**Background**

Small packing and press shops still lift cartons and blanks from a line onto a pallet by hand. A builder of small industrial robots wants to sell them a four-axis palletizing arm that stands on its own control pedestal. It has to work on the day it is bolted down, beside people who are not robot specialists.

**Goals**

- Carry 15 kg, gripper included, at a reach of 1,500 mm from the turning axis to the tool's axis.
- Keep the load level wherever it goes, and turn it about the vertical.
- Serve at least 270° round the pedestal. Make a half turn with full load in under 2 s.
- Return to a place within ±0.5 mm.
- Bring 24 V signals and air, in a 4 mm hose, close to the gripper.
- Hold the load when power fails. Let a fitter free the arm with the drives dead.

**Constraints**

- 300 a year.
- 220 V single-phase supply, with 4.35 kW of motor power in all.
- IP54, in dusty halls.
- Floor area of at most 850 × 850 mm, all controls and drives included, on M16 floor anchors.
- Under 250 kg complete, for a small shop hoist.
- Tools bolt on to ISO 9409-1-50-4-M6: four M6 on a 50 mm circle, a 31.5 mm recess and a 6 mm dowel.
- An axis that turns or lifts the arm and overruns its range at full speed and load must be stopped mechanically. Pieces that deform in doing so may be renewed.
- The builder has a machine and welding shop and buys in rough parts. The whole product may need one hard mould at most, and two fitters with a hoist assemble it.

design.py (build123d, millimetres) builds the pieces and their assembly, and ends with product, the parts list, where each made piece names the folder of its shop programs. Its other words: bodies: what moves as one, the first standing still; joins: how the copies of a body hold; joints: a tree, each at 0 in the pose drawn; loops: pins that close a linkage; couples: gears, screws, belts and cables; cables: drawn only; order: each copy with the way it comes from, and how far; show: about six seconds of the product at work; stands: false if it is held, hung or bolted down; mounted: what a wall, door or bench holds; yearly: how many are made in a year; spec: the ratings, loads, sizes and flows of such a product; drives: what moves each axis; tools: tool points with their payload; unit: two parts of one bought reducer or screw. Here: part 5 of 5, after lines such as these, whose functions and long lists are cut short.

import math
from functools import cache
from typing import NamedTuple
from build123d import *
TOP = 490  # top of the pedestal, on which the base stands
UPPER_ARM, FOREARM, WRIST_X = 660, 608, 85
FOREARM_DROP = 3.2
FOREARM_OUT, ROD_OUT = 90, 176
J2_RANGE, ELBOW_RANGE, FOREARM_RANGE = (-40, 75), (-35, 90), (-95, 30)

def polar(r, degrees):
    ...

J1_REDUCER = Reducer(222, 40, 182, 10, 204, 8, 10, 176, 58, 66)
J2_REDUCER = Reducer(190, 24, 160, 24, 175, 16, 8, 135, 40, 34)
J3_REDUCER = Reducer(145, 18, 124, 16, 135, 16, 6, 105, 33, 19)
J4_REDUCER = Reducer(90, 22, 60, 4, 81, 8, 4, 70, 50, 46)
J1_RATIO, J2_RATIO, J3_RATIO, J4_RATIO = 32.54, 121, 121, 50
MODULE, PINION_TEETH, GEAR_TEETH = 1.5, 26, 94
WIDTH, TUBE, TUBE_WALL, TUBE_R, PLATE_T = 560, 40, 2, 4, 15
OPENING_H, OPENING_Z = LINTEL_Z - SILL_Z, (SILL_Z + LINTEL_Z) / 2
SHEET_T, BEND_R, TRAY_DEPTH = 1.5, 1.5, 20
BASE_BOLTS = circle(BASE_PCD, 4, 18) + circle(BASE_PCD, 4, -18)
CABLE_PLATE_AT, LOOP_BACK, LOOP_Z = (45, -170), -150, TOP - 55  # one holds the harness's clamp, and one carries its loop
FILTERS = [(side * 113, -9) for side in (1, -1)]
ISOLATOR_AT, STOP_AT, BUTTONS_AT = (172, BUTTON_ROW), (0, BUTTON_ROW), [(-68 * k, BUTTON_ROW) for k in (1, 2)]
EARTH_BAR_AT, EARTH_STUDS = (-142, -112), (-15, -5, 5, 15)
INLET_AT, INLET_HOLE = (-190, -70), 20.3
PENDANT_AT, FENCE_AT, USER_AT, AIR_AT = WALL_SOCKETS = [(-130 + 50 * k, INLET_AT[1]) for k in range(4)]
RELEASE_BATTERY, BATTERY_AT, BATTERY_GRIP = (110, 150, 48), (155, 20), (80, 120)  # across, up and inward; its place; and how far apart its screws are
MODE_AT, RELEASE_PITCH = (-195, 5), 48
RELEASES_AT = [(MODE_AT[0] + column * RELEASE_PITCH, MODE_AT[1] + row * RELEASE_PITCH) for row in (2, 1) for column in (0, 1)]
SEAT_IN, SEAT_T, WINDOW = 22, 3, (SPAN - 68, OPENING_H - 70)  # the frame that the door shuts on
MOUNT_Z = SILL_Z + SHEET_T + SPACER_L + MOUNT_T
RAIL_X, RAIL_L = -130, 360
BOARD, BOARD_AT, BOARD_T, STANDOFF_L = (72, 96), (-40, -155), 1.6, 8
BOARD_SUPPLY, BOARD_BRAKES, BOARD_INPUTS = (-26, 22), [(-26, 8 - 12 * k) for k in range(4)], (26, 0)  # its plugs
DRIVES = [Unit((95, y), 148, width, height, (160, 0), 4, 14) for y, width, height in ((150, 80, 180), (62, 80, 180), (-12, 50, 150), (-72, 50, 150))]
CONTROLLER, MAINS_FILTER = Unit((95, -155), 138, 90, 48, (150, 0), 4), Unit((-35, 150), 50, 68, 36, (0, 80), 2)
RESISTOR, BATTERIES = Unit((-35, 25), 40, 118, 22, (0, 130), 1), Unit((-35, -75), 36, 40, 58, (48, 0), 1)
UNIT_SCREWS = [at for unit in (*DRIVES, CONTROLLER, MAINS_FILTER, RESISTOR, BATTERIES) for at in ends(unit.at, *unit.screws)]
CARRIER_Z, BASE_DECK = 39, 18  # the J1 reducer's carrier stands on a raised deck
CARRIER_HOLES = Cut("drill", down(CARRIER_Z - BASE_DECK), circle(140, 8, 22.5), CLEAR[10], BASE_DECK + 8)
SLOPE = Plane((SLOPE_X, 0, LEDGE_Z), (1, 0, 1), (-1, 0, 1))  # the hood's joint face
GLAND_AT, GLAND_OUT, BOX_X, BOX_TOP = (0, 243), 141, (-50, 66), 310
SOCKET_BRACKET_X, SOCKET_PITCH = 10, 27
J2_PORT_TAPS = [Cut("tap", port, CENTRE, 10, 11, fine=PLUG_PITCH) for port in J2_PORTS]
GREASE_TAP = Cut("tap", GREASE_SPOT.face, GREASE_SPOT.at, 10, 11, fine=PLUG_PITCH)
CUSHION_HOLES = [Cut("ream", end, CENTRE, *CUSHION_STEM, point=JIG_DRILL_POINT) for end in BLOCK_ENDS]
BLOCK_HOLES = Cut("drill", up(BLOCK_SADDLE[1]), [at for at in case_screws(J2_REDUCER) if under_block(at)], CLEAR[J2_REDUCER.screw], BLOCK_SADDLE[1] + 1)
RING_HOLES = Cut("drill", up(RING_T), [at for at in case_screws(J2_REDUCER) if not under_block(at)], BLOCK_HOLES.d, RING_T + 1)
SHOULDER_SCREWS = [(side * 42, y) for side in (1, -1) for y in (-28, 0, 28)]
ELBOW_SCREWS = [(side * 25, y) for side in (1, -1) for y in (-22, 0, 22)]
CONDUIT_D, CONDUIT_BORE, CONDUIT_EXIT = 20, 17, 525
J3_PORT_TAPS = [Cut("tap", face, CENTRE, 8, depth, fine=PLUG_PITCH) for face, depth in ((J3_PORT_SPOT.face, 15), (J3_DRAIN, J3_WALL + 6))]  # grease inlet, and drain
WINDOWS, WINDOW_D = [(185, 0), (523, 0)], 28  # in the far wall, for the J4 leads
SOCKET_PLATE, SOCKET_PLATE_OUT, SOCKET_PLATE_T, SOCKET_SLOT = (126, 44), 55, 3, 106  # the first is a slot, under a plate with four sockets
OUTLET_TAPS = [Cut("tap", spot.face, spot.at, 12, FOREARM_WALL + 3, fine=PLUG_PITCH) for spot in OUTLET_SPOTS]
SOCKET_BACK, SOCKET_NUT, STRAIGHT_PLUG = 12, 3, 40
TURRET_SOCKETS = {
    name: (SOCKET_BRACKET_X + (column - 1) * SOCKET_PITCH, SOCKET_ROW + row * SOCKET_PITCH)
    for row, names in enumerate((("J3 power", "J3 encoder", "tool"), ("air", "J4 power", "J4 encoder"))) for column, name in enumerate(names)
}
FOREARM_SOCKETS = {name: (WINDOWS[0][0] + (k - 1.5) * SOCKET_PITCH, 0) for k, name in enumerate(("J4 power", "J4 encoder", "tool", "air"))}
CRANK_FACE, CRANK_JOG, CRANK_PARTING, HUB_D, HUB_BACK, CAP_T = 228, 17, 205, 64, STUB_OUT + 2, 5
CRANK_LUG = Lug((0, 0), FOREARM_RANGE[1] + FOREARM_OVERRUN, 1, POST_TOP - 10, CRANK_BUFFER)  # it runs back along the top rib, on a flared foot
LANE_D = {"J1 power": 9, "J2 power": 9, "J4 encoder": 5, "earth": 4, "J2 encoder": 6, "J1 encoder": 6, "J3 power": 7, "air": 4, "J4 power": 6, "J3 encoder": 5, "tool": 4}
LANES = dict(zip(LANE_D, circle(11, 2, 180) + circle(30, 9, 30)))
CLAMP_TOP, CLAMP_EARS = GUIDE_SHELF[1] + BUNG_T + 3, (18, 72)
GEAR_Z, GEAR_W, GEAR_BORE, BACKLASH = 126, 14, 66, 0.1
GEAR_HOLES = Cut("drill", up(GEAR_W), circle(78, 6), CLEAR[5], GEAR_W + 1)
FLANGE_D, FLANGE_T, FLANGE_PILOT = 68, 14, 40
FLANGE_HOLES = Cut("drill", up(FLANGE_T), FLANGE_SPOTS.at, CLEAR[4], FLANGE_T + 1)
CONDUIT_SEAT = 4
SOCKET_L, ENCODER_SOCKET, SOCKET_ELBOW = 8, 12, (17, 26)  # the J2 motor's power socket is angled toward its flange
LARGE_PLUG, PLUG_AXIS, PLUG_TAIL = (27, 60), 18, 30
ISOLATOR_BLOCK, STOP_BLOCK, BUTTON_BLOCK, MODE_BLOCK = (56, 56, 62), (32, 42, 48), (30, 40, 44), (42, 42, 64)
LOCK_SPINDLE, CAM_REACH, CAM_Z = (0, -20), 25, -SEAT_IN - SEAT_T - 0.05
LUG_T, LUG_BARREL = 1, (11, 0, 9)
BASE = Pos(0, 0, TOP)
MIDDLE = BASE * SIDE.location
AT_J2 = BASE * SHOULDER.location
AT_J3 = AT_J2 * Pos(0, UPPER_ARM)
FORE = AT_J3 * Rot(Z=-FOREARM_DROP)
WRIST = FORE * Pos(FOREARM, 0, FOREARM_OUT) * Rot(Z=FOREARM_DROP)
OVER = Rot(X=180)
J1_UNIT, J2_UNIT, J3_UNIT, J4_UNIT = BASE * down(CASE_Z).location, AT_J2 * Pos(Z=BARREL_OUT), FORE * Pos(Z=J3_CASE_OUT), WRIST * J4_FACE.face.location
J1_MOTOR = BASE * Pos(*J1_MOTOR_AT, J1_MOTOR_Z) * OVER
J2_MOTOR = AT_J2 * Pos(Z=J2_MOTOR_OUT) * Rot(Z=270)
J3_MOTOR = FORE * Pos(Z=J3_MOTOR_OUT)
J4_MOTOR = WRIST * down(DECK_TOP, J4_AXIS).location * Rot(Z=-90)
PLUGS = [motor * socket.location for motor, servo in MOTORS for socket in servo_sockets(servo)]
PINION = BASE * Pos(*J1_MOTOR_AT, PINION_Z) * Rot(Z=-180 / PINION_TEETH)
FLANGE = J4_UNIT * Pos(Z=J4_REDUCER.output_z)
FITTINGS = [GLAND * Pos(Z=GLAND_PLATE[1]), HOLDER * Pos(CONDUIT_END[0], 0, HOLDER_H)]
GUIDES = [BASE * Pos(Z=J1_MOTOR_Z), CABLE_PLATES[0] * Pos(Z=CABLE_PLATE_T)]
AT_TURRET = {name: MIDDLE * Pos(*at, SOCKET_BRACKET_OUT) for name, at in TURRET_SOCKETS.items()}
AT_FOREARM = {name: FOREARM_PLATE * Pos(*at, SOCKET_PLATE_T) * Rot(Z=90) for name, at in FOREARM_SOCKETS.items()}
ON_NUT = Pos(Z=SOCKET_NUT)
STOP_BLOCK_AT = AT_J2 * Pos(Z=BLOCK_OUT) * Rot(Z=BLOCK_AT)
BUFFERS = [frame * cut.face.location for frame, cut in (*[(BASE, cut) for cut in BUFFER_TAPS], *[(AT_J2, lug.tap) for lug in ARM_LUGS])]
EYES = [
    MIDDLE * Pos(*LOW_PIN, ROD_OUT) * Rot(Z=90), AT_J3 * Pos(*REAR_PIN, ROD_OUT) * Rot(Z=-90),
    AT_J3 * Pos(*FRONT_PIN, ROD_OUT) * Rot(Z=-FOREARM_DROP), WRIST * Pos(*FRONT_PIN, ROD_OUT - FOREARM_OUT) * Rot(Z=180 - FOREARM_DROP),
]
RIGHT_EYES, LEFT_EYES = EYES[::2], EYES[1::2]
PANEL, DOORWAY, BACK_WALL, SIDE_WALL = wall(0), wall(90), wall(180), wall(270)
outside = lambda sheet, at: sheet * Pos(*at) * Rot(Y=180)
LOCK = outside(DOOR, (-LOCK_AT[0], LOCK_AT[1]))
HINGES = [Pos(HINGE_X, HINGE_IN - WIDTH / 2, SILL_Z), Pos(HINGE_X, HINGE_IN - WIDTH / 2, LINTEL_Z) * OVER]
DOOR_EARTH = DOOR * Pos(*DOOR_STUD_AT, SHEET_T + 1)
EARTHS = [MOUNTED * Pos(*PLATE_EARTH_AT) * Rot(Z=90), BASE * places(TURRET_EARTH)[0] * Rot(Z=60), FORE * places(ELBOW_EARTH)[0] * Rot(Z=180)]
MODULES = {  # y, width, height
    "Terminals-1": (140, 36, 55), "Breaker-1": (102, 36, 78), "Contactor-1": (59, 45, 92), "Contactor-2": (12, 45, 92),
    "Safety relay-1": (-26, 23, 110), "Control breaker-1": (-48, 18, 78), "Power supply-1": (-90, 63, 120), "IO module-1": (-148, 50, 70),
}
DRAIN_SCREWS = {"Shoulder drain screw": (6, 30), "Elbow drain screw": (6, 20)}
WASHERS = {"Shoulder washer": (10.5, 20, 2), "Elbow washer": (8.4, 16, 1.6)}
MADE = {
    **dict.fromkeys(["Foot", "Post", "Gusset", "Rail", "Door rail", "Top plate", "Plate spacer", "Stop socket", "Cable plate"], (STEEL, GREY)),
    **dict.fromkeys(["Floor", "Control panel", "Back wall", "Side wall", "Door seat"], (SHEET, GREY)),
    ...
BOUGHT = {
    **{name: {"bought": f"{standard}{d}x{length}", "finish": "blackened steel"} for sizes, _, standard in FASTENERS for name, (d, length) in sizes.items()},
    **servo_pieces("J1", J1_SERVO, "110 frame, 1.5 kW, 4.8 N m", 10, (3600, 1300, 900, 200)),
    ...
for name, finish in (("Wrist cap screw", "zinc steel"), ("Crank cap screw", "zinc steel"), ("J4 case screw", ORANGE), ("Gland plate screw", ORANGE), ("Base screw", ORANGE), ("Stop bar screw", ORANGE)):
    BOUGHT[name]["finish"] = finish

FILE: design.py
COUNT = {
    **dict.fromkeys(["Foot", "Post", "Plate spacer", "Plate screw", "Eye bolt", "Earth bar screw", "Battery screw", "Standoff", "Board screw", "Tube screw", "Hood screw", "Gland plate screw"], 4),
    **dict.fromkeys(["J1 motor screw", "J2 motor screw", "J3 motor screw", "J4 motor screw", "Cover screw", "Forearm screw", "Crank cap screw"], 4),
    **dict.fromkeys(["Hinge bush", "Hinge pin", "Button contacts", "Large drive", "Small drive", "Rail screw", "Base dowel", "Cable plate", "Bracket dowel"], 2),
    **dict.fromkeys(["Bracket screw", "Stay screw", "Elbow grease plug", "Conduit bracket screw", "Arm drain O-ring", "Wrist seal", "Crank bearing inner", "Crank bearing outer"], 2),
    **dict.fromkeys(["Wrist spacer", "Wrist bearing inner", "Wrist bearing outer", "Wrist cap", "Wrist shim", "Louvre gasket", "Door bar", "Door stile"], 2), "Turret grease plug": 3, "Earth screw": 3, "Wrist cap screw": 8,
    "Unit screw": len(UNIT_SCREWS), "Base screw": len(BASE_BOLTS), "J1 carrier screw": len(CARRIER_HOLES.at), "Gear screw": len(GEAR_HOLES.at),
    "Shoulder screw": len(SHOULDER_SCREWS), "Elbow screw": len(ELBOW_SCREWS), "Flange screw": len(FLANGE_HOLES.at),
    **{f"J{k} case screw": unit.screws for k, unit in enumerate((J1_REDUCER, J2_REDUCER, J3_REDUCER, J4_REDUCER), 1)},
    "J2 case screw": len(RING_HOLES.at), "Stop block screw": len(BLOCK_HOLES.at), "Stop cushion": len(CUSHION_HOLES),
    "Shoulder washer": len(SHOULDER_SCREWS), "Elbow washer": len(ELBOW_SCREWS), "Wall nut": 1 + len(WALL_SOCKETS),
    **dict.fromkeys(["Release button", "Release contacts"], len(RELEASES_AT)), "Harness power plug": 2, "Harness signal plug": 3,
}


def each(*names):
    """Every copy of the named pieces; a copy's own name passes."""
    return [copy for name in names for copy in ([name] if name[-1].isdigit() else [f"{name}-{k + 1}" for k in range(COUNT.get(name, 1))])]


def some(name, *numbers):
    return [f"{name}-{k}" for k in numbers]


def motor_plugs(k):
    return [f"Large power plug-{k}" if k < 3 else f"Small power plug-{k - 2}", f"Encoder plug-{k}"]


def motor_case(k):
    return each(f"J{k} motor", f"J{k} brake", f"J{k} encoder", f"J{k} motor screw", *motor_plugs(k))


def pin_set(*numbers):
    balls = ["Rod ball-1", "Left rod ball-1", "Rod ball-2", "Left rod ball-2"]
    return [copy for name in ("Rod pin", "Pin lock screw", "Pin washer", "Pin screw") for copy in some(name, *numbers)] + [balls[k - 1] for k in numbers]


def rod_set(tube, k):
    return each(tube, *[f"{hand} {part}-{k}" for hand in HANDS for part in ("end", "nut", "plug")])


def pair(name, k):
    return some(name, 2 * k - 1, 2 * k)


HANDS = ("Rod", "Left rod")
# at the turret and at the forearm: the sockets, their nuts and their plugs
PARTINGS = [
    (some("Power socket", 1, 2) + some("Signal socket", 1, 2, 3) + ["Air union-1"], some("Large panel nut", 1, 2) + some("Small panel nut", 1, 2, 3, 6), each("Harness power plug", "Harness signal plug")),
    (["Power socket-3", *some("Signal socket", 4, 5), "Air union-2"], ["Large panel nut-3", *some("Small panel nut", 4, 5, 7)], ["Small power plug-3", "Encoder plug-5", "Tool plug-1"]),
]
BODIES = {
    "pedestal": each("Top plate"),
    "door": each("Door", "Door bar", "Door stile", "Door gasket", "Lock case", "Hinge bush", "Earth stud", "Earth nut", "Earth lug-4"),
    "lock": each("Lock handle", "Lock cam", "Cam screw"),
    "turret": motor_case(1) + motor_case(2) + pin_set(1) + each(
        "Turret", "J1 reducer case", "J1 O-ring", "J1 case screw", "Sleeve bearing outer", "Tube seal", "Motor O-ring", *some("Buffer", 1, 2), "Turret grease plug", "Hood", "Hood screw",
        "Gland plate", "Gland plate screw", "Conduit gland-1", "Gland nut-1", "Rod bracket", "Bracket dowel", "Bracket screw", "Bracket stay", "Stay screw", "Stay bolt",
        "Socket bracket", *pair("Socket plate screw", 1), *sum(PARTINGS[0], []),
        "Cable guide-1", *pair("Guide screw", 1), "Cable bung-1", "Cable clamp-1", *pair("Clamp screw", 1), *pair("Clamp nut", 1), "Stop block", "Stop block screw", "Stop cushion",
        "J2 reducer case", "J2 O-ring", "J2 case screw", "J2 seal", "Motor cover", "Cover screw", "Earth lug-2", "Earth screw-2"),
    "J1 gear": each("J1 reducer input", "Centre gear", "Gear screw", "Sleeve bearing inner"),
    "J1 rotor": each("J1 rotor", "Pinion", "Pinion screw", "Pinion washer", "J1 input screw"),
    "J2 rotor": each("J2 rotor", "J2 input gear", "J2 input screw"),
    "upper arm": each(
        "Upper arm", "J2 reducer carrier", "Shoulder screw", "Shoulder dowel", "Arm grommet", "J3 reducer carrier", "Elbow screw", "Elbow dowel",
        *WASHERS, *DRAIN_SCREWS, *some("Buffer", 3, 4), "Shoulder O-ring", "Elbow O-ring", "Arm drain O-ring",
        "Crank stub", "Stub washer", "Stub screw", "Crank bearing inner", "Inner spacer", "Crank shim"),
    "forearm": motor_case(3) + each(
        "Elbow housing", "J3 reducer case", "J3 O-ring", "J3 case screw", "Elbow grease plug", "J3 seal", "Earth lug-3", "Earth screw-3",
        "Conduit bracket", "Conduit bracket screw", "Conduit gland-2", "Gland nut-2", "Stop post", "Stop post screw", "Tool socket", "Air outlet",
        "Socket plate", *some("Socket plate screw", 3, 4, 5, 6), *sum(PARTINGS[1], []),
        "Forearm", "Forearm screw", "Forearm dowel", "Forearm pin", "Forearm grommet", "Wrist shaft", "Shaft lock screw", "Wrist spacer", "Wrist bearing inner"),
    "J3 rotor": each("J3 rotor", "J3 input gear", "J3 input screw"),
    "crank": pin_set(2, 3) + each("Crank", "Crank bearing outer", "Crank seal", "Crank cap", "Crank cap screw", "Crank buffer"),
    "rear rod": rod_set("Rear rod", 1),
    "top rod": rod_set("Top rod", 2),
    "wrist": motor_case(4) + pin_set(4) + each(
        "Wrist bracket", "Cross pin", "Wrist buffer", "Wrist seal", "Wrist bearing outer", "Wrist shim", "Wrist cap", "Wrist cap screw", "J4 reducer case", "J4 O-ring", "J4 seal", "J4 case screw"),
    "J4 rotor": each("J4 rotor", "Wave generator", "J4 input screw"),
    "flange": each("J4 reducer output", "Tool flange", "Flange dowel", "Flange screw"),
}
LOW_RAILS, TOP_RAILS = ["Door rail-1", *some("Rail", 1, 2, 3)], ["Door rail-2", *some("Rail", 4, 5, 6)]
POSTS, WALLS = some("Post", 3, 4, 1, 2, 3), each("Door seat", "Back wall", "Side wall", "Control panel")
JOINS = [
    # MIG fillets on the frame, stitch welds inside the walls and the door, TIG on the rods
    # seam sealer closes the walls' corners and the gaps between the stitches, and flange sealant beds the base; neither is drawn
    *[[post, other, "weld"] for post, foot in zip(each("Post"), each("Foot")) for other in ("Top plate-1", foot)],
    *[[f"Gusset-{k + 1}", f"{other}-{k // 2 + 1}", "weld"] for k in range(8) for other in ("Post", "Foot")],
    *[[rail, post, "weld"] for rails in (LOW_RAILS, TOP_RAILS) for k, rail in enumerate(rails) for post in POSTS[k:k + 2]],
    *[[piece, "Top plate-1", "weld"] for piece in TOP_RAILS + each("Stop socket", "Cable plate")],
    *[[sheet, rail, "weld"] for rails in (LOW_RAILS, TOP_RAILS) for sheet, rail in zip(WALLS, rails)],
    *[[sheet, post, "weld"] for k, sheet in enumerate(WALLS) for post in POSTS[k:k + 2]],
    *[["Floor-1", other, "weld"] for other in LOW_RAILS + each("Plate spacer")],
    *[[f"{hand} plug-{k}", tube, "weld"] for k, tube in enumerate(each("Rear rod", "Top rod"), 1) for hand in HANDS],
    *[[tube, "Door-1", "weld"] for tube in each("Door bar", "Door stile")], *[[bar, stile, "weld"] for bar in each("Door bar") for stile in each("Door stile")],
    *[["Door gasket-1", tube, "glue"] for tube in each("Door bar", "Door stile")], ["Lock case-1", "Door-1", "snap"], ["Earth stud-1", "Door-1", "weld"],
    *[[louvre, "Control panel-1", "snap"] for louvre in each("Fan louvre", "Outlet louvre")],
    *[[gasket, louvre, "glue"] for gasket, louvre in zip(each("Louvre gasket"), each("Fan louvre", "Outlet louvre"))],
    *[[module, "DIN rail-1", "snap"] for module in MODULES],
    *[[f"Cable bung-{k}", f"Cable guide-{k}", "clamp"] for k in (1, 2)], ["Loop grommet-1", "Cable plate-2", "press"],
    *[[copy, f"{seat}-1", "press"] for seat, names in (
        ("Door", ["Hinge bush"]), ("Door rail", ["Hinge pin-1"]), ("Top plate", ["Hinge pin-2"]), ("Mounting plate", ["Standoff"]),
        ("Base", ["Base dowel", "J1 dowel"]), ("J1 reducer input", ["Sleeve bearing inner"]), ("Cable tube", ["Tube grommet"]),
        ("Crank", ["Crank bearing outer", "Crank seal"]), ("Wrist bracket", ["Wrist seal", "J4 seal"]), ("Cross pin", ["Wrist buffer"]), ("Stop block", ["Stop cushion"]), ("Tool flange", ["Flange dowel"]),
        ("Turret", ["Tube seal", "J2 seal", "Bracket dowel"]), ("Rod bracket", ["Rod pin-1"]), ("Upper arm", ["Shoulder dowel", "Elbow dowel", "Arm grommet"]),
        ("Elbow housing", ["J3 seal", "Forearm dowel", "Forearm pin"]), ("Forearm", ["Forearm grommet", "Wrist shaft"]), ("Crank", some("Rod pin", 2, 3)), ("Wrist bracket", ["Rod pin-4", "Cross pin"]),
        ("Wrist shaft", ["Wrist bearing inner"]),
    ) for copy in each(*names)],
]

# ---------------------------------------------------------------- motion
X, Y, Z = Vector(1, 0, 0), Vector(0, 1, 0), Vector(0, 0, 1)


def hinge(name, on, moves, place, axis, **more):
    return {"name": name, "type": "hinge", "on": on, "moves": moves, "at": list(place.position), "axis": list(axis), **more}


JOINTS = [
    # J1, J2 and J3 meet a stop just beyond each end of their range; J4 ends at the controller's limits
    hinge("J1", "pedestal", "turret", J1_UNIT, Z, range=[-165, 165]),
    # J2 and J3 together keep the forearm within FOREARM_RANGE, past which the buffers on crank and wrist stop it
    hinge("J2", "turret", "upper arm", J2_UNIT, Y, range=list(J2_RANGE), after={"J3": 12}),
    hinge("J3", "upper arm", "forearm", J3_UNIT, Y, range=[-limit - FOREARM_DROP for limit in ELBOW_RANGE[::-1]], after={"J2": 60}),
    hinge("crank pivot", "upper arm", "crank", AT_J3 * Pos(Z=CRANK_PARTING), Y),
    hinge("rear rod pivot", "turret", "rear rod", EYES[0], Y),
    hinge("wrist pivot", "forearm", "wrist", WRIST, Y),
    hinge("top rod pivot", "crank", "top rod", EYES[2], Y),
    hinge("J4", "wrist", "flange", J4_UNIT, Z, range=[-360, 360]),
    hinge("J1 gear", "turret", "J1 gear", BASE * Pos(Z=GEAR_Z), Z),
    hinge("J1 rotor", "turret", "J1 rotor", J1_MOTOR, Z),
    hinge("J2 rotor", "turret", "J2 rotor", J2_MOTOR, Y),
    hinge("J3 rotor", "forearm", "J3 rotor", J3_MOTOR, Y),
    hinge("J4 rotor", "wrist", "J4 rotor", J4_MOTOR, Z),
    hinge("door", "pedestal", "door", HINGES[0], Z, range=[0, 118], after={"lock": 90}, holds_by="hand"),
    hinge("lock", "door", "lock", LOCK * Pos(*LOCK_SPINDLE), Y, range=[0, 90], holds_by=["Lock handle-1", "Lock case-1"]),
]

# ---------------------------------------------------------------- wiring
# 220 V, 20 A, 2.5 mm2: mains gland, isolator, breaker C20, filter, two contactors in series, terminals, four drives. The braking resistor is on drive 2.
# 24 V, 10 A: power supply, fed behind the filter through a breaker C6, to controller, safety relay, IO module, release battery and fan.
# 24 V, 1.2 Ah: release battery, to the sixth contact of the mode switch and nothing else.
# 3.6 V: battery box to the drives' encoder sockets.
# Earth: inlet to the earth bar, and from there to the terminals and to a lug each on mounting plate, door and turret; from the turret's on to the elbow housing.
# J1 and J2 motors (18 A peak): drives 1 and 2, a 4 x 1.5 + 2 x 0.5 cable each, through the J1 tube to M23 plugs of 30 A.
# J3 and J4 motors (9 A peak): drives 3 and 4, a cable each, through the J1 tube and the conduit, with M16 plugs of 14 A.
# Encoders: a screened 6-core cable from each drive, beside the motor's, to an M12 plug, which fits no power socket.
# Brakes (24 V, 0.6 A each): four outputs of the brake board, through the release buttons' closed contacts to the brake cores of the motor cables; they shut when the 24 V drops.
# Both channels of the safety relay run through the stop button and the pendant's stop, and then through the keyed mode switch; its outputs feed the contactor coils and the brake board.
#   AUTO: two contacts close the channels through the fence switch. The enabling switch is out of the circuit.
#   TEACH: two contacts close them through the pendant's enabling switch, and the fence may be open. A fifth holds the controller to 250 mm/s; without its zero it moves in no other mode.
#   RELEASE, held against the key's spring: both channels are open, and the sixth contact feeds the release buttons, which are dead otherwise.
# A release button, pressed with the other hand, takes its brake off the board and puts it on that feed, so that a slung arm can be moved with the drives dead.
# Start and off buttons: the safety relay's reset and stop inputs. Controller: the pendant's data, a bus through the four drives and the IO module, and the brake board's inputs.
# Gripper and conveyor (24 V, 0.5 A a channel): IO module to the user socket in the back wall and to the tool socket on the forearm. An air hose runs beside the tool's cable.
# The cables through J1 are torsion cables for 360 degrees a metre. They are free for 0.66 m between the two clamps, so that 165 degrees is 250 a metre; a loose grommet carries their loop.
# The harness is in three finished parts, each changed by itself; sockets of one size that stand together are keyed differently:
#   from the drives' plugs through J1 to the J1 and J2 motors and the socket bracket in the turret; its ends pass the tube one by one.
#   the conduit with its leads, from that bracket to the J3 motor and the forearm's socket plate; its straight plugs go first through the 32 holes, whose glands and grommet are split.
#   from that plate to the J4 motor and the tool's outlets; its sockets pass the wrist's window.
# The conduit holds seven leads, which fill 61% of its bore and are laid in before their plugs go on; they are drawn up to its two glands
CABLE_BEND = 3.05  # diameters


def lead(d, finish, *runs):
    """A cable through (body, frame, corners) runs, with every corner rounded; a fourth number asks for a larger radius."""
    way = [(body, (frame * Pos(x, y, z)).position, sum(radius)) for body, frame, corners in runs for x, y, z, *radius in corners]
    legs = [b[1] - a[1] for a, b in zip(way, way[1:])]
    through = [(*way[0][:2], legs[0])]
    for (body, corner, radius), before, after in zip(way[1:], legs, legs[1:]):
        lean = math.tan(math.radians(before.get_angle(after)) / 2)
        reach = max(CABLE_BEND * d * lean, min(radius * lean, (corner - through[-1][1]).length - 2, 0.48 * after.length))
        through += [(body, corner - before.normalized() * reach, before), (body, corner + after.normalized() * reach, after)][reach < 0.1:]
    through.append((*way[-1][:2], legs[-1]))
    return {"d": d, "finish": finish, "through": [[body, list(at), list(heading.normalized())] for body, at, heading in through]}


def wire(d, *corners, finish="grey plastic"):
    return lead(d, finish, ("pedestal", Pos(), corners))


def port(unit, k, across=0):
    """The top of a unit's terminal plug."""
    return Vector(unit.at[0] + (k + 0.5 - unit.terminals / 2) * unit.x / unit.terminals, unit.at[1] + across, MOUNT_Z + unit.height + 8)


def ledge(name, side, across=0):
    """A terminal of a module on the rail."""
    y, _, height = MODULES[name]
    return Vector(RAIL_X + side * 35, y + across, MOUNT_Z + height - 20)


def over(point, z):
    return Vector(point.X, point.Y, z)


def bridge(d, a, b, z, **look):
    return wire(d, a, over(a, z), over(b, z), b, **look)


def dropped(d, a, b, **look):
    """From a device on a wall, level, and down into its terminal."""
    return wire(d, a, over(b, a.Z), b, **look)


def from_side(d, a, b):
    """From a device on the side wall, out past its neighbours, level, and down into its terminal."""
    return wire(d, a, a - 20 * Y, over(b, a.Z), b)


def behind(at, contacts, across=0, above=0, sheet=PANEL):
    return (sheet * Pos(at[0] + across, at[1] + above, SHEET_T + contacts[2])).position

def from_wall(at, z, aside=0):
    """From the back of a socket in the back wall, up to the height z."""
    start = (outside(BACK_WALL, at) * Pos(aside, 0, -14)).position
    return [start, start - 30 * X, over(start - 30 * X, z)]


def through_j1(name, start, *runs, finish=None):
    """From the corners start through the lower bung, round the free loop and up the J1 tube; then along the runs."""
    (a, b), (x, y) = LANES[name], CABLE_PLATE_AT
    y, z, back = y - b, LOOP_Z - a, LOOP_BACK - b
    loop = [over(start[-1], z), (max(start[-1].X, x + 25), y, z), (back, y, z, 55), (back, b, z, 55), (a, b, z, 55), (a, b, TOP + CARRIER_Z)]
    return lead(LANE_D[name], finish or RUBBER, ("pedestal", Pos(), start + loop), ("turret", GUIDES[0], [(a, b, CLAMP_TOP)]), *runs)


def mouth(k, name, back=0):
    """Where a lead goes into the conduit's gland on the turret (0), or comes out at the elbow (1)."""
    return (FITTINGS[k] * OVER * Pos(*IN_CONDUIT[name], 10 + back)).position


def socket_back(place, back=0):
    """Where a lead leaves the back of a panel socket."""
    return (place * Pos(Z=-SOCKET_PLATE_T - SOCKET_BACK - back)).position


def to_bracket(name, start, **look):
    end = socket_back(AT_TURRET[name])
    return through_j1(name, start, ("turret", Pos(), [(*LANES[name], end.Z), socket_back(AT_TURRET[name], 5), end]), **look)


def to_conduit(name):
    """From its plug on the turret's bracket into the conduit."""
    tail = (AT_TURRET[name] * ON_NUT * Pos(Z=SOCKET_L if name == "air" else STRAIGHT_PLUG)).position
    return lead(LANE_D[name], HOSE if name == "air" else RUBBER, ("turret", Pos(), [tail, tail - 10 * Y, mouth(0, name, 10), mouth(0, name)]))


def to_forearm(name):
    """From the conduit's end to its plug on the forearm's plate."""
    corners = [(PLUG_TAIL + 20, 0, PLUG_AXIS + 6), (0, 0, PLUG_AXIS + 6), (0, 0, SOCKET_L)] if name == "air" else [(PLUG_TAIL + 20, 0, PLUG_AXIS), (PLUG_TAIL, 0, PLUG_AXIS)]
    return lead(LANE_D[name], HOSE if name == "air" else RUBBER, ("forearm", Pos(), [mouth(1, name), mouth(1, name, 20)]), ("forearm", AT_FOREARM[name] * ON_NUT, corners))


def tip(k, back=0):
    """Where the cable leaves a motor's plug."""
    return (PLUGS[k] * (Pos(Z=LARGE_PLUG[1] + back) if k in (0, 2) else Pos(PLUG_TAIL + back, 0, PLUG_AXIS))).position


IN_CONDUIT = {"J3 power": (-5, 0), "J4 power": (0.5, -5.5), "J3 encoder": (0.5, 6), "J4 encoder": (5.5, -2.5), "tool": (5.5, 3.5), "air": (1, 0.5), "earth": (-4.5, 5)}
release = lambda k, across, above: behind(RELEASES_AT[k], BUTTON_BLOCK, across, above, SIDE_WALL)
selector = lambda across, above: behind(MODE_AT, MODE_BLOCK, across, above, SIDE_WALL)
pad = lambda x, y: Vector(BOARD_AT[0] + x, BOARD_AT[1] + y, MOUNT_Z + STANDOFF_L + BOARD_T + 7)
stud = lambda k: (PANEL * Pos(EARTH_BAR_AT[0] + EARTH_STUDS[k], EARTH_BAR_AT[1], SHEET_T + 16)).position
barrel_of = lambda earth, back=0: (earth * Pos(*LUG_BARREL) * Pos(Z=back)).position
INLET = (outside(BACK_WALL, INLET_AT) * Pos(Z=24)).position
ISOLATOR_IN, FAN_IN = behind(ISOLATOR_AT, ISOLATOR_BLOCK, 14, 14), (PANEL * Pos(FILTERS[0][0] - 55, FILTERS[0][1] + 52, 52)).position
INLET_EARTH = behind(ISOLATOR_AT, ISOLATOR_BLOCK, 0, -22)
EARTH, RUBBER, HOSE = "#9acd32 plastic", "#2b2b2b rubber", "#2b2b2b plastic"


def in_forearm(name, out, *runs, finish=RUBBER):
    """From its socket on the plate along the forearm's hollow, at out."""
    return lead(LANE_D[name], finish, ("forearm", Pos(), [socket_back(AT_FOREARM[name])]), ("forearm", FORE, [(*FOREARM_SOCKETS[name], out)]), *runs)


def wrist_lead(name, k, y, swing):
    """On through the second window, past the wrist pivot, to a plug of the J4 motor."""
    x, inside, beside = WINDOWS[1][0], FOREARM_OUT + 4, -82
    out_again = ("forearm", FORE, [(x, y, inside), (x, y, FOREARM_OUT + beside)])
    return in_forearm(name, inside, out_again, ("wrist", WRIST, [(WRIST_X + PLUG_TAIL + swing, y, beside)]), ("wrist", Pos(), [tip(k, swing), tip(k)]))


def tool_lead(name, k, y, **look):
    inside, ((x, _),) = FOREARM_OUT - 3, OUTLET_TAPS[k].at
    return in_forearm(name, inside, ("forearm", FORE, [(x - 20, y, inside), (x, 0, inside), (x, 0, OUTLET_TAPS[k].face.origin.Z + 8)]), **look)


CABLES = [
    wire(11, INLET, INLET - 70 * X, over(INLET - 70 * X, ISOLATOR_IN.Z), ISOLATOR_IN, finish=RUBBER),
    dropped(8, behind(ISOLATOR_AT, ISOLATOR_BLOCK, -14, -10), ledge("Breaker-1", -1)),
    bridge(8, ledge("Breaker-1", 1), port(MAINS_FILTER, 0), 250),
    bridge(8, port(MAINS_FILTER, 1, -5), ledge("Contactor-1", 1), 270),
    bridge(8, ledge("Contactor-1", -1), ledge("Contactor-2", 1), 285),
    bridge(8, ledge("Contactor-2", -1), ledge("Terminals-1", -1, 8), 305),
    *[bridge(8, ledge("Terminals-1", 1, 13.5 - 9 * k), port(drive, 0, 5), 364 + 9 * k) for k, drive in enumerate(DRIVES)],
    bridge(5, port(MAINS_FILTER, 1, 6), ledge("Control breaker-1", 1), 300),
    bridge(5, ledge("Control breaker-1", -1), ledge("Power supply-1", -1, 0), 310),
    bridge(5, port(RESISTOR, 0), port(DRIVES[1], 0, -5), 356),
    bridge(4, ledge("Power supply-1", 1, -10), port(CONTROLLER, 0), 280),
    bridge(4, ledge("Power supply-1", -1, -20), ledge("Safety relay-1", -1, -8), 290),
    dropped(4, FAN_IN, ledge("Power supply-1", -1, 20) - 4 * X),
    dropped(4, behind(STOP_AT, STOP_BLOCK), ledge("Safety relay-1", -1, 8)),
    *[dropped(4, behind(at, BUTTON_BLOCK, 0, -6 * k), ledge("Safety relay-1", -1, 2 - 5 * k) + (6 - 12 * k) * X) for k, at in enumerate(BUTTONS_AT)],
    *[bridge(3, ledge("Safety relay-1", 1, 8 - 5 * k), ledge(name, 1, 16), 296 + 12 * k) for k, name in enumerate(("Contactor-2", "Contactor-1"))],
    bridge(4, ledge("Safety relay-1", 1, -8), pad(*BOARD_SUPPLY), 292),
    wire(5, *from_wall(PENDANT_AT, 255, 4), over(port(CONTROLLER, 3), 255) + 66 * X, over(port(CONTROLLER, 3), 255), port(CONTROLLER, 3)),
    *[wire(d, *from_wall(at, z, aside), over(end, z), end) for d, at, aside, z, end in (
        (5, PENDANT_AT, -4, 352, ledge("Safety relay-1", 1, 8) - 6 * X), (7, USER_AT, 0, 345, ledge("IO module-1", 1, 18)),
    )],
    bridge(4, ledge("Power supply-1", 1, -22), ledge("IO module-1", 1, 8), 270),
    bridge(5, port(CONTROLLER, 2, -5), ledge("IO module-1", 1, -4), 250),
    bridge(4, port(CONTROLLER, 1, 5), ledge("Safety relay-1", 1, -3) + 6 * X, 345),
    bridge(5, port(CONTROLLER, 1, -5), pad(*BOARD_INPUTS), 232),
    *[bridge(5, port(a, 2 if a is CONTROLLER else 3, 5), port(b, 3, -5), z) for a, b, z in zip((CONTROLLER, *DRIVES[:0:-1]), DRIVES[::-1], (330, 330, 360, 360))],
    *[bridge(3, port(BATTERIES, 0, 6 - 4 * k), port(drive, 2, -6), 392 + 4 * k) for k, drive in enumerate(DRIVES)],
    *[from_side(4, release(k, -8, 10), pad(*at)) for k, at in enumerate(BOARD_BRAKES)],
    *[from_side(4, release(k, 8, 10), port(drive, 1, -6)) for k, drive in enumerate(DRIVES)],
    # the mode switch: enabling switch and fence, safety relay, controller, release battery with its charging lead, and the feed of the release buttons
    *[wire(d, *from_wall(at, z), over(end - 30 * Y, z), end - 30 * Y, end) for d, at, z, end in ((4, PENDANT_AT, 420, selector(-14, 0)), (5, FENCE_AT, 426, selector(0, 0)))],
    dropped(5, selector(14, 0), ledge("Safety relay-1", 1, 2) - 6 * X),
    wire(3, selector(14, -14), selector(14, -14) - 20 * Y, Vector(-20, -120, selector(14, -14).Z), over(port(CONTROLLER, 0, 6), selector(14, -14).Z), port(CONTROLLER, 0, 6)),
    wire(4, selector(0, -10), over(ledge("Power supply-1", 1, 5), selector(0, -10).Z), behind(BATTERY_AT, RELEASE_BATTERY, -15, -5, BACK_WALL)),
    dropped(4, behind(BATTERY_AT, RELEASE_BATTERY, 15, 15, BACK_WALL), ledge("Power supply-1", 1, 18) + 4 * X),
    wire(3, selector(-14, 14), selector(-14, 14) - 12 * Y, release(0, -8, -10) - 32 * Y, release(0, -8, -10)),
    *[wire(3, release(k, 8, -10), release(k, 8, -10) - 14 * Y, release(k + 1, -8, -10) - 14 * Y, release(k + 1, -8, -10)) for k in range(3)],
    wire(4, INLET_EARTH, INLET_EARTH + 13 * X, over(INLET_EARTH + 13 * X, stud(3).Z), Vector(INLET_EARTH.X + 13, stud(3).Y, stud(3).Z), stud(3), finish=EARTH),
    wire(4, stud(2), stud(2) + 40 * X, over(ledge("Terminals-1", -1, -10) - 42 * X, 200), over(ledge("Terminals-1", -1, -10), 215), ledge("Terminals-1", -1, -10), finish=EARTH),
    wire(4, stud(1), stud(1) + 20 * X, over(barrel_of(EARTHS[0]), 185), barrel_of(EARTHS[0]), finish=EARTH),
    # the door's earth hangs in a loop beside the hinge, which pays out as the door opens
    lead(
        4, EARTH, ("pedestal", Pos(), [stud(0), stud(0) + 30 * X, (-200, -218, 200), (60, -226, 220, 25), (70, -226, 140, 25), over(barrel_of(DOOR_EARTH, 42), 140)]),
        ("door", Pos(), [barrel_of(DOOR_EARTH, 42), barrel_of(DOOR_EARTH)]),
    ),
    # through J1
    through_j1("earth", [ledge("Terminals-1", -1, -2) - 7 * X, over(ledge("Terminals-1", -1, -2) - 7 * X, 388), Vector(55, 138, 388)],
               ("turret", BASE, [(*LANES["earth"], 214)]), ("turret", Pos(), [barrel_of(EARTHS[1], 34), barrel_of(EARTHS[1])]), finish=EARTH),
    through_j1("J1 power", [port(DRIVES[0], 1, 4)], ("turret", BASE, [(*LANES["J1 power"], 240)]), ("turret", Pos(), [tip(0, 40) - 60 * Z, tip(0, 40), tip(0)])),
    through_j1("J1 encoder", [port(DRIVES[0], 2, 4)], ("turret", BASE, [(*LANES["J1 encoder"], 222)]), ("turret", Pos(), [tip(1, 20) - 60 * Z, tip(1, 20), tip(1)])),
    through_j1("J2 power", [port(DRIVES[1], 1, 4)], ("turret", BASE, [(*LANES["J2 power"], 222)]), ("turret", Pos(), [tip(2, 34), tip(2)])),
    through_j1("J2 encoder", [port(DRIVES[1], 2, 4)], ("turret", BASE, [(*LANES["J2 encoder"], 218)]), ("turret", Pos(), [tip(3, 20) - 100 * Y, tip(3, 20), tip(3)])),
    *[to_bracket(f"J{k + 1} {use}", [port(DRIVES[k], n, 4)]) for k in (2, 3) for n, use in ((1, "power"), (2, "encoder"))],
    to_bracket("tool", [ledge("IO module-1", 1, -16), over(ledge("IO module-1", 1, -16), 380), Vector(50, -120, 380)]),
    to_bracket("air", from_wall(AIR_AT, 400)[:2], finish=HOSE),
    *[to_conduit(name) for name in TURRET_SOCKETS],
    lead(3, EARTH, ("turret", Pos(), [barrel_of(EARTHS[1]), barrel_of(EARTHS[1], 29)]), ("turret", BASE, [(56, -42, 206), (56, -68, 206), (20, -105, 210)]),
         ("turret", Pos(), [mouth(0, "earth", 12), mouth(0, "earth")])),
    # the conduit; its loop under the elbow is wide enough for bends of three diameters
    lead(
        CONDUIT_D, RUBBER, ("turret", FITTINGS[0], [(0, 0, CONDUIT_SEAT)]), ("turret", MIDDLE, [(*GLAND_AT, 237), (77, 262, 240), (122, 314, 228, 150)]),
        ("upper arm", AT_J2, [(-16, 24, 206, 300), (-8, 98, 192, 200), (0, CONDUIT_EXIT + 2.5, 183), (0, CONDUIT_EXIT + 2.5, 100, 200)]),
        ("upper arm", AT_J3, [(-30, -163, -5, 120), (-30, -163, -100)]),
        ("forearm", FITTINGS[1], [(0, 0, 100), (0, 0, CONDUIT_SEAT)]),
    ),
    # from the conduit's end
    lead(3, EARTH, ("forearm", Pos(), [mouth(1, "earth"), barrel_of(EARTHS[2], 12), barrel_of(EARTHS[2])])),
    lead(LANE_D["J3 power"], RUBBER, ("forearm", Pos(), [mouth(1, "J3 power"), mouth(1, "J3 power", 23), tip(4, 62), tip(4)])),
    lead(LANE_D["J3 encoder"], RUBBER, ("forearm", Pos(), [mouth(1, "J3 encoder"), mouth(1, "J3 encoder", 16), tip(5, 17) - 119 * Y, tip(5, 17), tip(5)])),
    *[to_forearm(name) for name in FOREARM_SOCKETS],
    # in the forearm
    wrist_lead("J4 power", 6, -3.5, 21),
    wrist_lead("J4 encoder", 7, 3.5, 29),
    tool_lead("tool", 0, -3),
    tool_lead("air", 1, 3, finish=HOSE),
]

# ---------------------------------------------------------------- order of assembly
OUT, AHEAD = -Y, FORE.x_axis.direction
HOOD_WAY = SLOPE.z_dir


def put(way, travel, *names):
    return {"put": [copy for name in names for copy in ([name] if name[0] == "@" else each(name))], "from": list(way), "travel": travel}


def through_door(move, *names):
    """Handed in by the door's opening; move is from its place to there."""
    return {"put": [copy for name in names for copy in ([name] if name[0] == "@" else each(name))], "path": [list(move), [0, -WIDTH, 0]]}


def earthed(k):
    return in_turn(along_axis(EARTHS[k - 1]), 340, f"Earth lug-{k}", f"Earth screw-{k}")


def in_turn(way, travel, *names):
    return [put(way, travel, name) for name in names]


def group(name, first, *steps):
    return {"group": name, "steps": [{"put": each(*first)}, *steps]}


def along_axis(place):
    return place.z_axis.direction


def motor_unit(k):
    return [f"J{k} {part}" for part in ("motor", "rotor", "brake", "encoder")]


def plugged(k):
    return [put(along_axis(place), 30, plug) for place, plug in zip(PLUGS[2 * k - 2:], motor_plugs(k))]


def buffered(*numbers):
    return [put(along_axis(BUFFERS[k - 1]), 30, f"Buffer-{k}") for k in numbers]


def clamped(k):
    """A clamp is closed on the harness before its guide is screwed down."""
    way = GUIDES[k - 1].x_axis.direction
    return group(f"clamp {k}", [f"Cable guide-{k}"], *in_turn(way, 70, f"Cable bung-{k}", f"Cable clamp-{k}"), put(way, 50, *pair("Clamp screw", k)), put(-way, 40, *pair("Clamp nut", k)))


def with_sockets(name, plate, way, sockets, nuts):
    return group(name, [plate], put(-way, 30, *sockets), put(way, 30, *nuts))


def rod_group(name, tube, k):
    outward = dict(zip(HANDS, (-eyes[k - 1].x_axis.direction for eyes in (RIGHT_EYES, LEFT_EYES))))
    return group(name, [tube], *[step for hand, way in outward.items() for step in (
        put(way, 130, f"{hand} plug-{k}"), put(way, 60, f"{hand} nut-{k}"), put(way, 60, f"{hand} end-{k}", f"{hand} ball-{k}"),
    )])


SIDES = [OUT, X, Y, -X]
ORDER = [
    # the pedestal is welded upside down, on its top plate
    {"put": ["Top plate-1"]}, put(-Z, 30, "Post", "Stop socket", "Cable plate"),
    *[put(way, 60, rail) for way, rail in zip(SIDES, TOP_RAILS)],
    *[put(way, 60, sheet) for way, sheet in zip(SIDES, WALLS)],
    group("floor", ["Floor"], put(Z, 30, "Plate spacer"), *in_turn(-Z, 30, *LOW_RAILS)), put(-Z, 160, "@floor"),
    put(-Z, 30, "Foot"), put(Z, 480, *some("Gusset", *range(1, 9))), put(Z, 30, "Eye bolt"),
    clamped(1), clamped(2), with_sockets("turret sockets", "Socket bracket", OUT, *PARTINGS[0][:2]), with_sockets("forearm sockets", "Socket plate", Y, *PARTINGS[1][:2]),
    *[{"put": copies, "path": [list(50 * way), [0, 0, -100], [0, -WIDTH, 0]]} for copies, way in ((["Loop grommet-1"], Y), (["@clamp 2"], -X), (pair("Guide screw", 2), -X))],
    # J1
    group("J1 reducer", ["J1 reducer case", "J1 reducer carrier", "J1 reducer input"], *in_turn(Z, 70, "J1 O-ring", "Centre gear", "Gear screw"), put(Z, 30, "Sleeve bearing inner", "Sleeve bearing outer")),
    group("cable tube", ["Cable tube"], put(Z, 140, "Tube O-ring"), put(-Z, 20, "Tube grommet")),
    group("base", ["Base"], put(Z, 110, "J1 dowel", "Drain O-ring"), put(-Z, 20, "Base dowel"), put(X, 20, "Drain plug")),
    group(
        "J1", ["Turret"], put(OUT, 150, "J2 seal"), *in_turn(-Z, 170, "@J1 reducer", "J1 case screw", "@base", "J1 carrier screw", "@cable tube", "Tube screw"),
        *in_turn(Z, 340, "Tube seal", "@clamp 1"), put(Z, 340, *pair("Guide screw", 1)), *earthed(2), put(OUT, 90, "Bracket dowel"),
        {"put": ["@turret sockets"], "path": [[0, 0, 40], [-15, 20, 0], [0, 0, 300]]}, put(Z, 340, *pair("Socket plate screw", 1)),
        *[{"put": [f"Harness signal plug-{k}"], "path": [[0, -12, 0], [-SOCKET_PITCH, 0, 0], [0, -140, 0]]} for k in (2, 3)], put(OUT, 150, "Harness power plug", "Harness signal plug-1"),
        *buffered(1, 2), *[put(cut.face.z_dir, 30, f"Turret grease plug-{k}") for k, cut in enumerate((GREASE_TAP, *J2_PORT_TAPS), 1)],
    ),
    put(Z, 60, "Stop bar"), put(-X, 40, "Stop bar keeper"), put(Z, 170, "@J1"), put(Z, 170, "Stop bar screw"),
    *[{"put": some("Base screw", k + 1, k + 5), "path": [[0, 0, 40], [*polar(WIDTH / 2, 90 * k), 0]]} for k in range(4)],
    group("J1 motor", motor_unit(1), *in_turn(-Z, 60, "Pinion", "Pinion washer", "J1 input screw"), put(PINION.x_axis.direction, 20, "Pinion screw"), *plugged(1)),
    *in_turn(Z, 380, "Motor O-ring", "@J1 motor", "J1 motor screw"),
    # J2
    group("J2 reducer", ["J2 reducer case", "J2 reducer carrier"], put(Y, 30, "J2 O-ring")),
    *in_turn(OUT, 200, "@J2 reducer", "Stop block", "J2 case screw", "Stop block screw"),
    *[{"put": [f"Stop cushion-{k}"], "path": [list(10 * along_axis(STOP_BLOCK_AT * hole.face.location)), list(60 * OUT)]} for k, hole in enumerate(CUSHION_HOLES, 1)],
    group("J2 motor", motor_unit(2), *in_turn(OUT, 90, "J2 input gear", "J2 input screw"), *plugged(2)),
    *in_turn(Y, 400, "@J2 motor", "J2 motor screw", "Motor cover", "Cover screw"),
    group("gland", ["Gland plate"], put(OUT, 20, "Conduit gland-1"), put(Y, 20, "Gland nut-1")),
    *in_turn(OUT, 160, "@gland", "Gland plate screw"), *in_turn(Z, 200, "Bracket stay", "Stay screw"),
    group("bracket", ["Rod bracket"], put(OUT, 30, "Rod pin-1"), put(-X, 90, "Pin lock screw-1")),
    *in_turn(OUT, 180, "@bracket", "Bracket screw"), put(-X, 200, "Stay bolt"),
    group("upper arm", ["Upper arm"], *in_turn(Y, 60, "Shoulder dowel", "Elbow dowel", "Arm grommet", "Shoulder O-ring", "Elbow O-ring", "Arm drain O-ring"), *buffered(3, 4)),
    *in_turn(OUT, 200, "@upper arm", "Shoulder washer", "Shoulder screw", "Shoulder drain screw"),
    # J3
    group("J3 reducer", ["J3 reducer case", "J3 reducer carrier"], put(Y, 30, "J3 O-ring")),
    group("J3 motor", motor_unit(3), *in_turn(OUT, 90, "J3 input gear", "J3 input screw")),
    group("conduit end", ["Conduit bracket"], put(Y, 20, "Conduit gland-2"), put(OUT, 60, "Gland nut-2")),
    group(
        "elbow", ["Elbow housing"], *in_turn(OUT, 90, "J3 seal", "@J3 reducer", "J3 case screw", "Stop post", "Stop post screw"), *earthed(3),
        *in_turn(Y, 170, "@J3 motor", "J3 motor screw", "@conduit end", "Conduit bracket screw"), *plugged(3),
        *[put(along_axis(FORE * cut.face.location), 30, f"Elbow grease plug-{k}") for k, cut in enumerate(J3_PORT_TAPS, 1)],
        *in_turn(AHEAD, 60, "Forearm dowel", "Forearm pin", "Forearm", "Forearm screw"), put(Y, 30, "Forearm grommet", "Tool socket", "Air outlet"),
        put(Y, 40, "@forearm sockets"), put(Y, 40, *some("Socket plate screw", 3, 4, 5, 6)), put(Y, 40, *PARTINGS[1][2]),
    ),
    put(Y, 100, "@elbow"), *in_turn(OUT, 120, "Elbow washer", "Elbow screw", "Elbow drain screw", "Crank stub"),
    # wrist and J4
    group("flange", ["Tool flange"], put(Z, 20, "Flange dowel")),
    group(
        "wrist", ["Wrist bracket"], put(Z, 110, "Wrist buffer"), put(Y, 110, "Cross pin"), put(OUT, 30, "Rod pin-4"), put(Z, 30, "Pin lock screw-4"),
        put(Z, 170, *motor_unit(4)), put(Z, 170, "J4 motor screw"), *plugged(4), *in_turn(-Z, 60, "J4 seal", "Wave generator", "J4 input screw", "J4 O-ring"),
        put(-Z, 60, "J4 reducer case", "J4 reducer output"), *in_turn(-Z, 70, "J4 case screw", "@flange", "Flange screw"),
    ),
    put(X, 90, "@wrist"), put(OUT, 180, "Wrist shaft"), put(FORE.y_axis.direction, 160, "Shaft lock screw"),
    *[step for k, way in ((1, OUT), (2, Y)) for step in (
        *in_turn(way, 90, f"Wrist spacer-{k}", f"Wrist seal-{k}"), put(way, 60, f"Wrist bearing inner-{k}", f"Wrist bearing outer-{k}"),
        *in_turn(way, 50, f"Wrist shim-{k}", f"Wrist cap-{k}"), put(way, 50, *some("Wrist cap screw", *range(4 * k - 3, 4 * k + 1))),
    )],
    # rods and crank
    rod_group("rear rod", "Rear rod", 1), rod_group("top rod", "Top rod", 2), *in_turn(OUT, 90, "@rear rod", "@top rod"),
    put(OUT, 50, *some("Pin washer", 1, 4)), put(OUT, 50, *some("Pin screw", 1, 4)),
    group(
        "crank", ["Crank"], put(along_axis(AT_J3 * CRANK_LUG.tap.face.location), 30, "Crank buffer"), put(Y, 40, *some("Rod pin", 2, 3)), put(Z, 60, *some("Pin lock screw", 2, 3)),
        put(Y, 50, "Crank bearing inner-1", "Crank bearing outer-1"), put(Y, 30, "Crank seal"),
        *in_turn(OUT, 60, "Inner spacer", "Crank shim"), put(OUT, 50, "Crank bearing inner-2", "Crank bearing outer-2"),
    ),
    *in_turn(OUT, 100, "@crank", "Stub washer", "Stub screw", "Crank cap", "Crank cap screw"),
    put(Y, 50, *some("Pin washer", 2, 3)), put(Y, 50, *some("Pin screw", 2, 3)),
    *in_turn(HOOD_WAY, 260, "Hood", "Hood screw"),
    # electrics and door
    group("fan", ["Fan louvre", "Fan"], put(X, 70, "Louvre gasket-1")), group("outlet", ["Outlet louvre"], put(X, 30, "Louvre gasket-2")), put(-X, 80, "@fan"), put(-X, 40, "@outlet"),
    put(-X, 40, "Isolator plate", "Isolator knob"), put(-X, 40, "Stop collar", "Stop mushroom"), put(-X, 40, "Button bezel-1", "Start button"), put(-X, 40, "Button bezel-2", "Off button"),
    {"put": each("Isolator contacts", "Stop contacts"), "path": [[90, 0, 0], [0, 0, -60], [0, -WIDTH, 0]]},
    {"put": each("Button contacts"), "path": [[25, 0, 0], [0, 0, -60], [65, 0, 0], [0, -WIDTH, 0]]},
    through_door(90 * X + 40 * Z, "Earth bar"), put(-X, 30, "Earth bar screw"),
    put(X, 30, "Mains gland", "Pendant socket", "Fence socket", "User socket", "Air inlet"), through_door(-100 * X, "Wall nut"),
    through_door(-100 * X, "Release battery"), put(X, 30, "Battery screw"),
    put(Y, 40, "Mode lock", "Mode key"), *[put(Y, 40, f"Release guard-{k + 1}", f"Release button-{k + 1}") for k in range(len(RELEASES_AT))],
    {"put": each("Mode contacts", "Release contacts"), "path": [[0, -30, 0], [100, 0, -30], [0, -WIDTH, 0]]},
    group(
        "electrics", ["Mounting plate"], put(-Z, 20, "Standoff"),
        put(Z, 200, "Large drive", "Small drive", "Controller", "Mains filter", "Braking resistor", "Encoder batteries", "DIN rail", "Brake board"),
        put(Z, 200, "Unit screw", "Rail screw", "Board screw"), put(Z, 200, *MODULES), *earthed(1),
    ),
    through_door(28 * Z, "@electrics"), put(-Z, 50, "Plate screw"),
    group(
        "door", ["Door"], *in_turn(Y, 40, "Door bar", "Door stile", "Earth stud", "Earth lug-4", "Earth nut", "Door gasket"), put(OUT, 40, "Lock case", "Lock handle"), *in_turn(Y, 30, "Lock cam", "Cam screw"),
        put(-Z, 10, "Hinge bush-1"), put(Z, 10, "Hinge bush-2"),
    ),
    # the door is hooked in behind its seat, swung shut and pinned
    {"put": ["@door"], "turn": {"at": [-WINDOW[0] / 2, 8 - WIDTH / 2, OPENING_Z], "axis": [0, 0, 1], "angle": -10}, "path": [[18, -3, 0], [0, -80, 0]]},
    put(-Z, 70, "Hinge pin-1"), put(Z, 70, "Hinge pin-2"),
]

product = {
    "name": "Four-axis palletizing arm on its control pedestal",
    "yearly": 300,
    "pieces": {**{name: {"folder": name.lower().replace(" ", "_"), "material": material, "finish": finish} for name, (material, finish) in MADE.items()}, **BOUGHT},
    "bodies": BODIES,
    "joins": JOINS,
    "joints": JOINTS,
    "loops": [
        {"between": ["rear rod", "crank"], "at": list(EYES[1].position), "axis": list(Y)},
        {"between": ["top rod", "wrist"], "at": list(EYES[3].position), "axis": list(Y)},
    ],
    "couples": [
        {"follows": "J1 gear", "drive": "J1", "ratio": J1_RATIO, "between": ["J1 reducer input-1", "J1 reducer carrier-1"], "unit": True},
        {"follows": "J1 rotor", "drive": "J1 gear", "ratio": -GEAR_TEETH / PINION_TEETH, "between": ["Pinion-1", "Centre gear-1"]},
        {"follows": "J2 rotor", "drive": "J2", "ratio": J2_RATIO, "between": ["J2 input gear-1", "J2 reducer carrier-1"], "unit": True},
        {"follows": "J3 rotor", "drive": "J3", "ratio": -J3_RATIO, "between": ["J3 input gear-1", "J3 reducer carrier-1"], "unit": True},
        {"follows": "J4 rotor", "drive": "J4", "ratio": -J4_RATIO, "between": ["Wave generator-1", "J4 reducer output-1"], "unit": True},
    ],
    "drives": [  # the lesser of what the motor gives at 80% efficiency and what the reducer bears
        {"joint": joint, "by": [f"{joint} motor-1", f"{joint} rotor-1"], "rated": rated, "peak": peak, "speed": speed, "brake": True}
        for joint, rated, peak, speed in (("J1", 450, 1225, 148), ("J2", 412, 1029, 148), ("J3", 167, 412, 148), ("J4", 25, 56, 360))
    ],
    "tools": [{"on": "Tool flange-1", "at": list((FLANGE * Pos(Z=FLANGE_T)).position), "payload_kg": 15}],
    "cables": CABLES,
    "order": ORDER,
    "show": [
        {"move": {"J1": -85, "J2": 25, "J3": -5, "J4": 85}, "seconds": 1.1},
        {"move": {"J2": 50, "J3": 0}, "seconds": 0.7},
        {"move": {"J2": 15, "J3": -15}, "seconds": 0.7},
        {"move": {"J1": 85, "J4": -175}, "seconds": 1.6},
        {"move": {"J2": 65, "J3": -40}, "seconds": 0.8},
        {"move": {"J2": 20, "J3": -10}, "seconds": 0.7},
        {"move": {"J1": 0, "J2": 0, "J3": 0, "J4": 0}, "seconds": 1},
    ],
    "stands": False,
    "mounted": each("Foot"),
    "spec": {"grams": 223000, "volts": 220, "watts": 4350, "ip": 54, "mates": [["Tool flange-1", "PCD 50"]]},
}
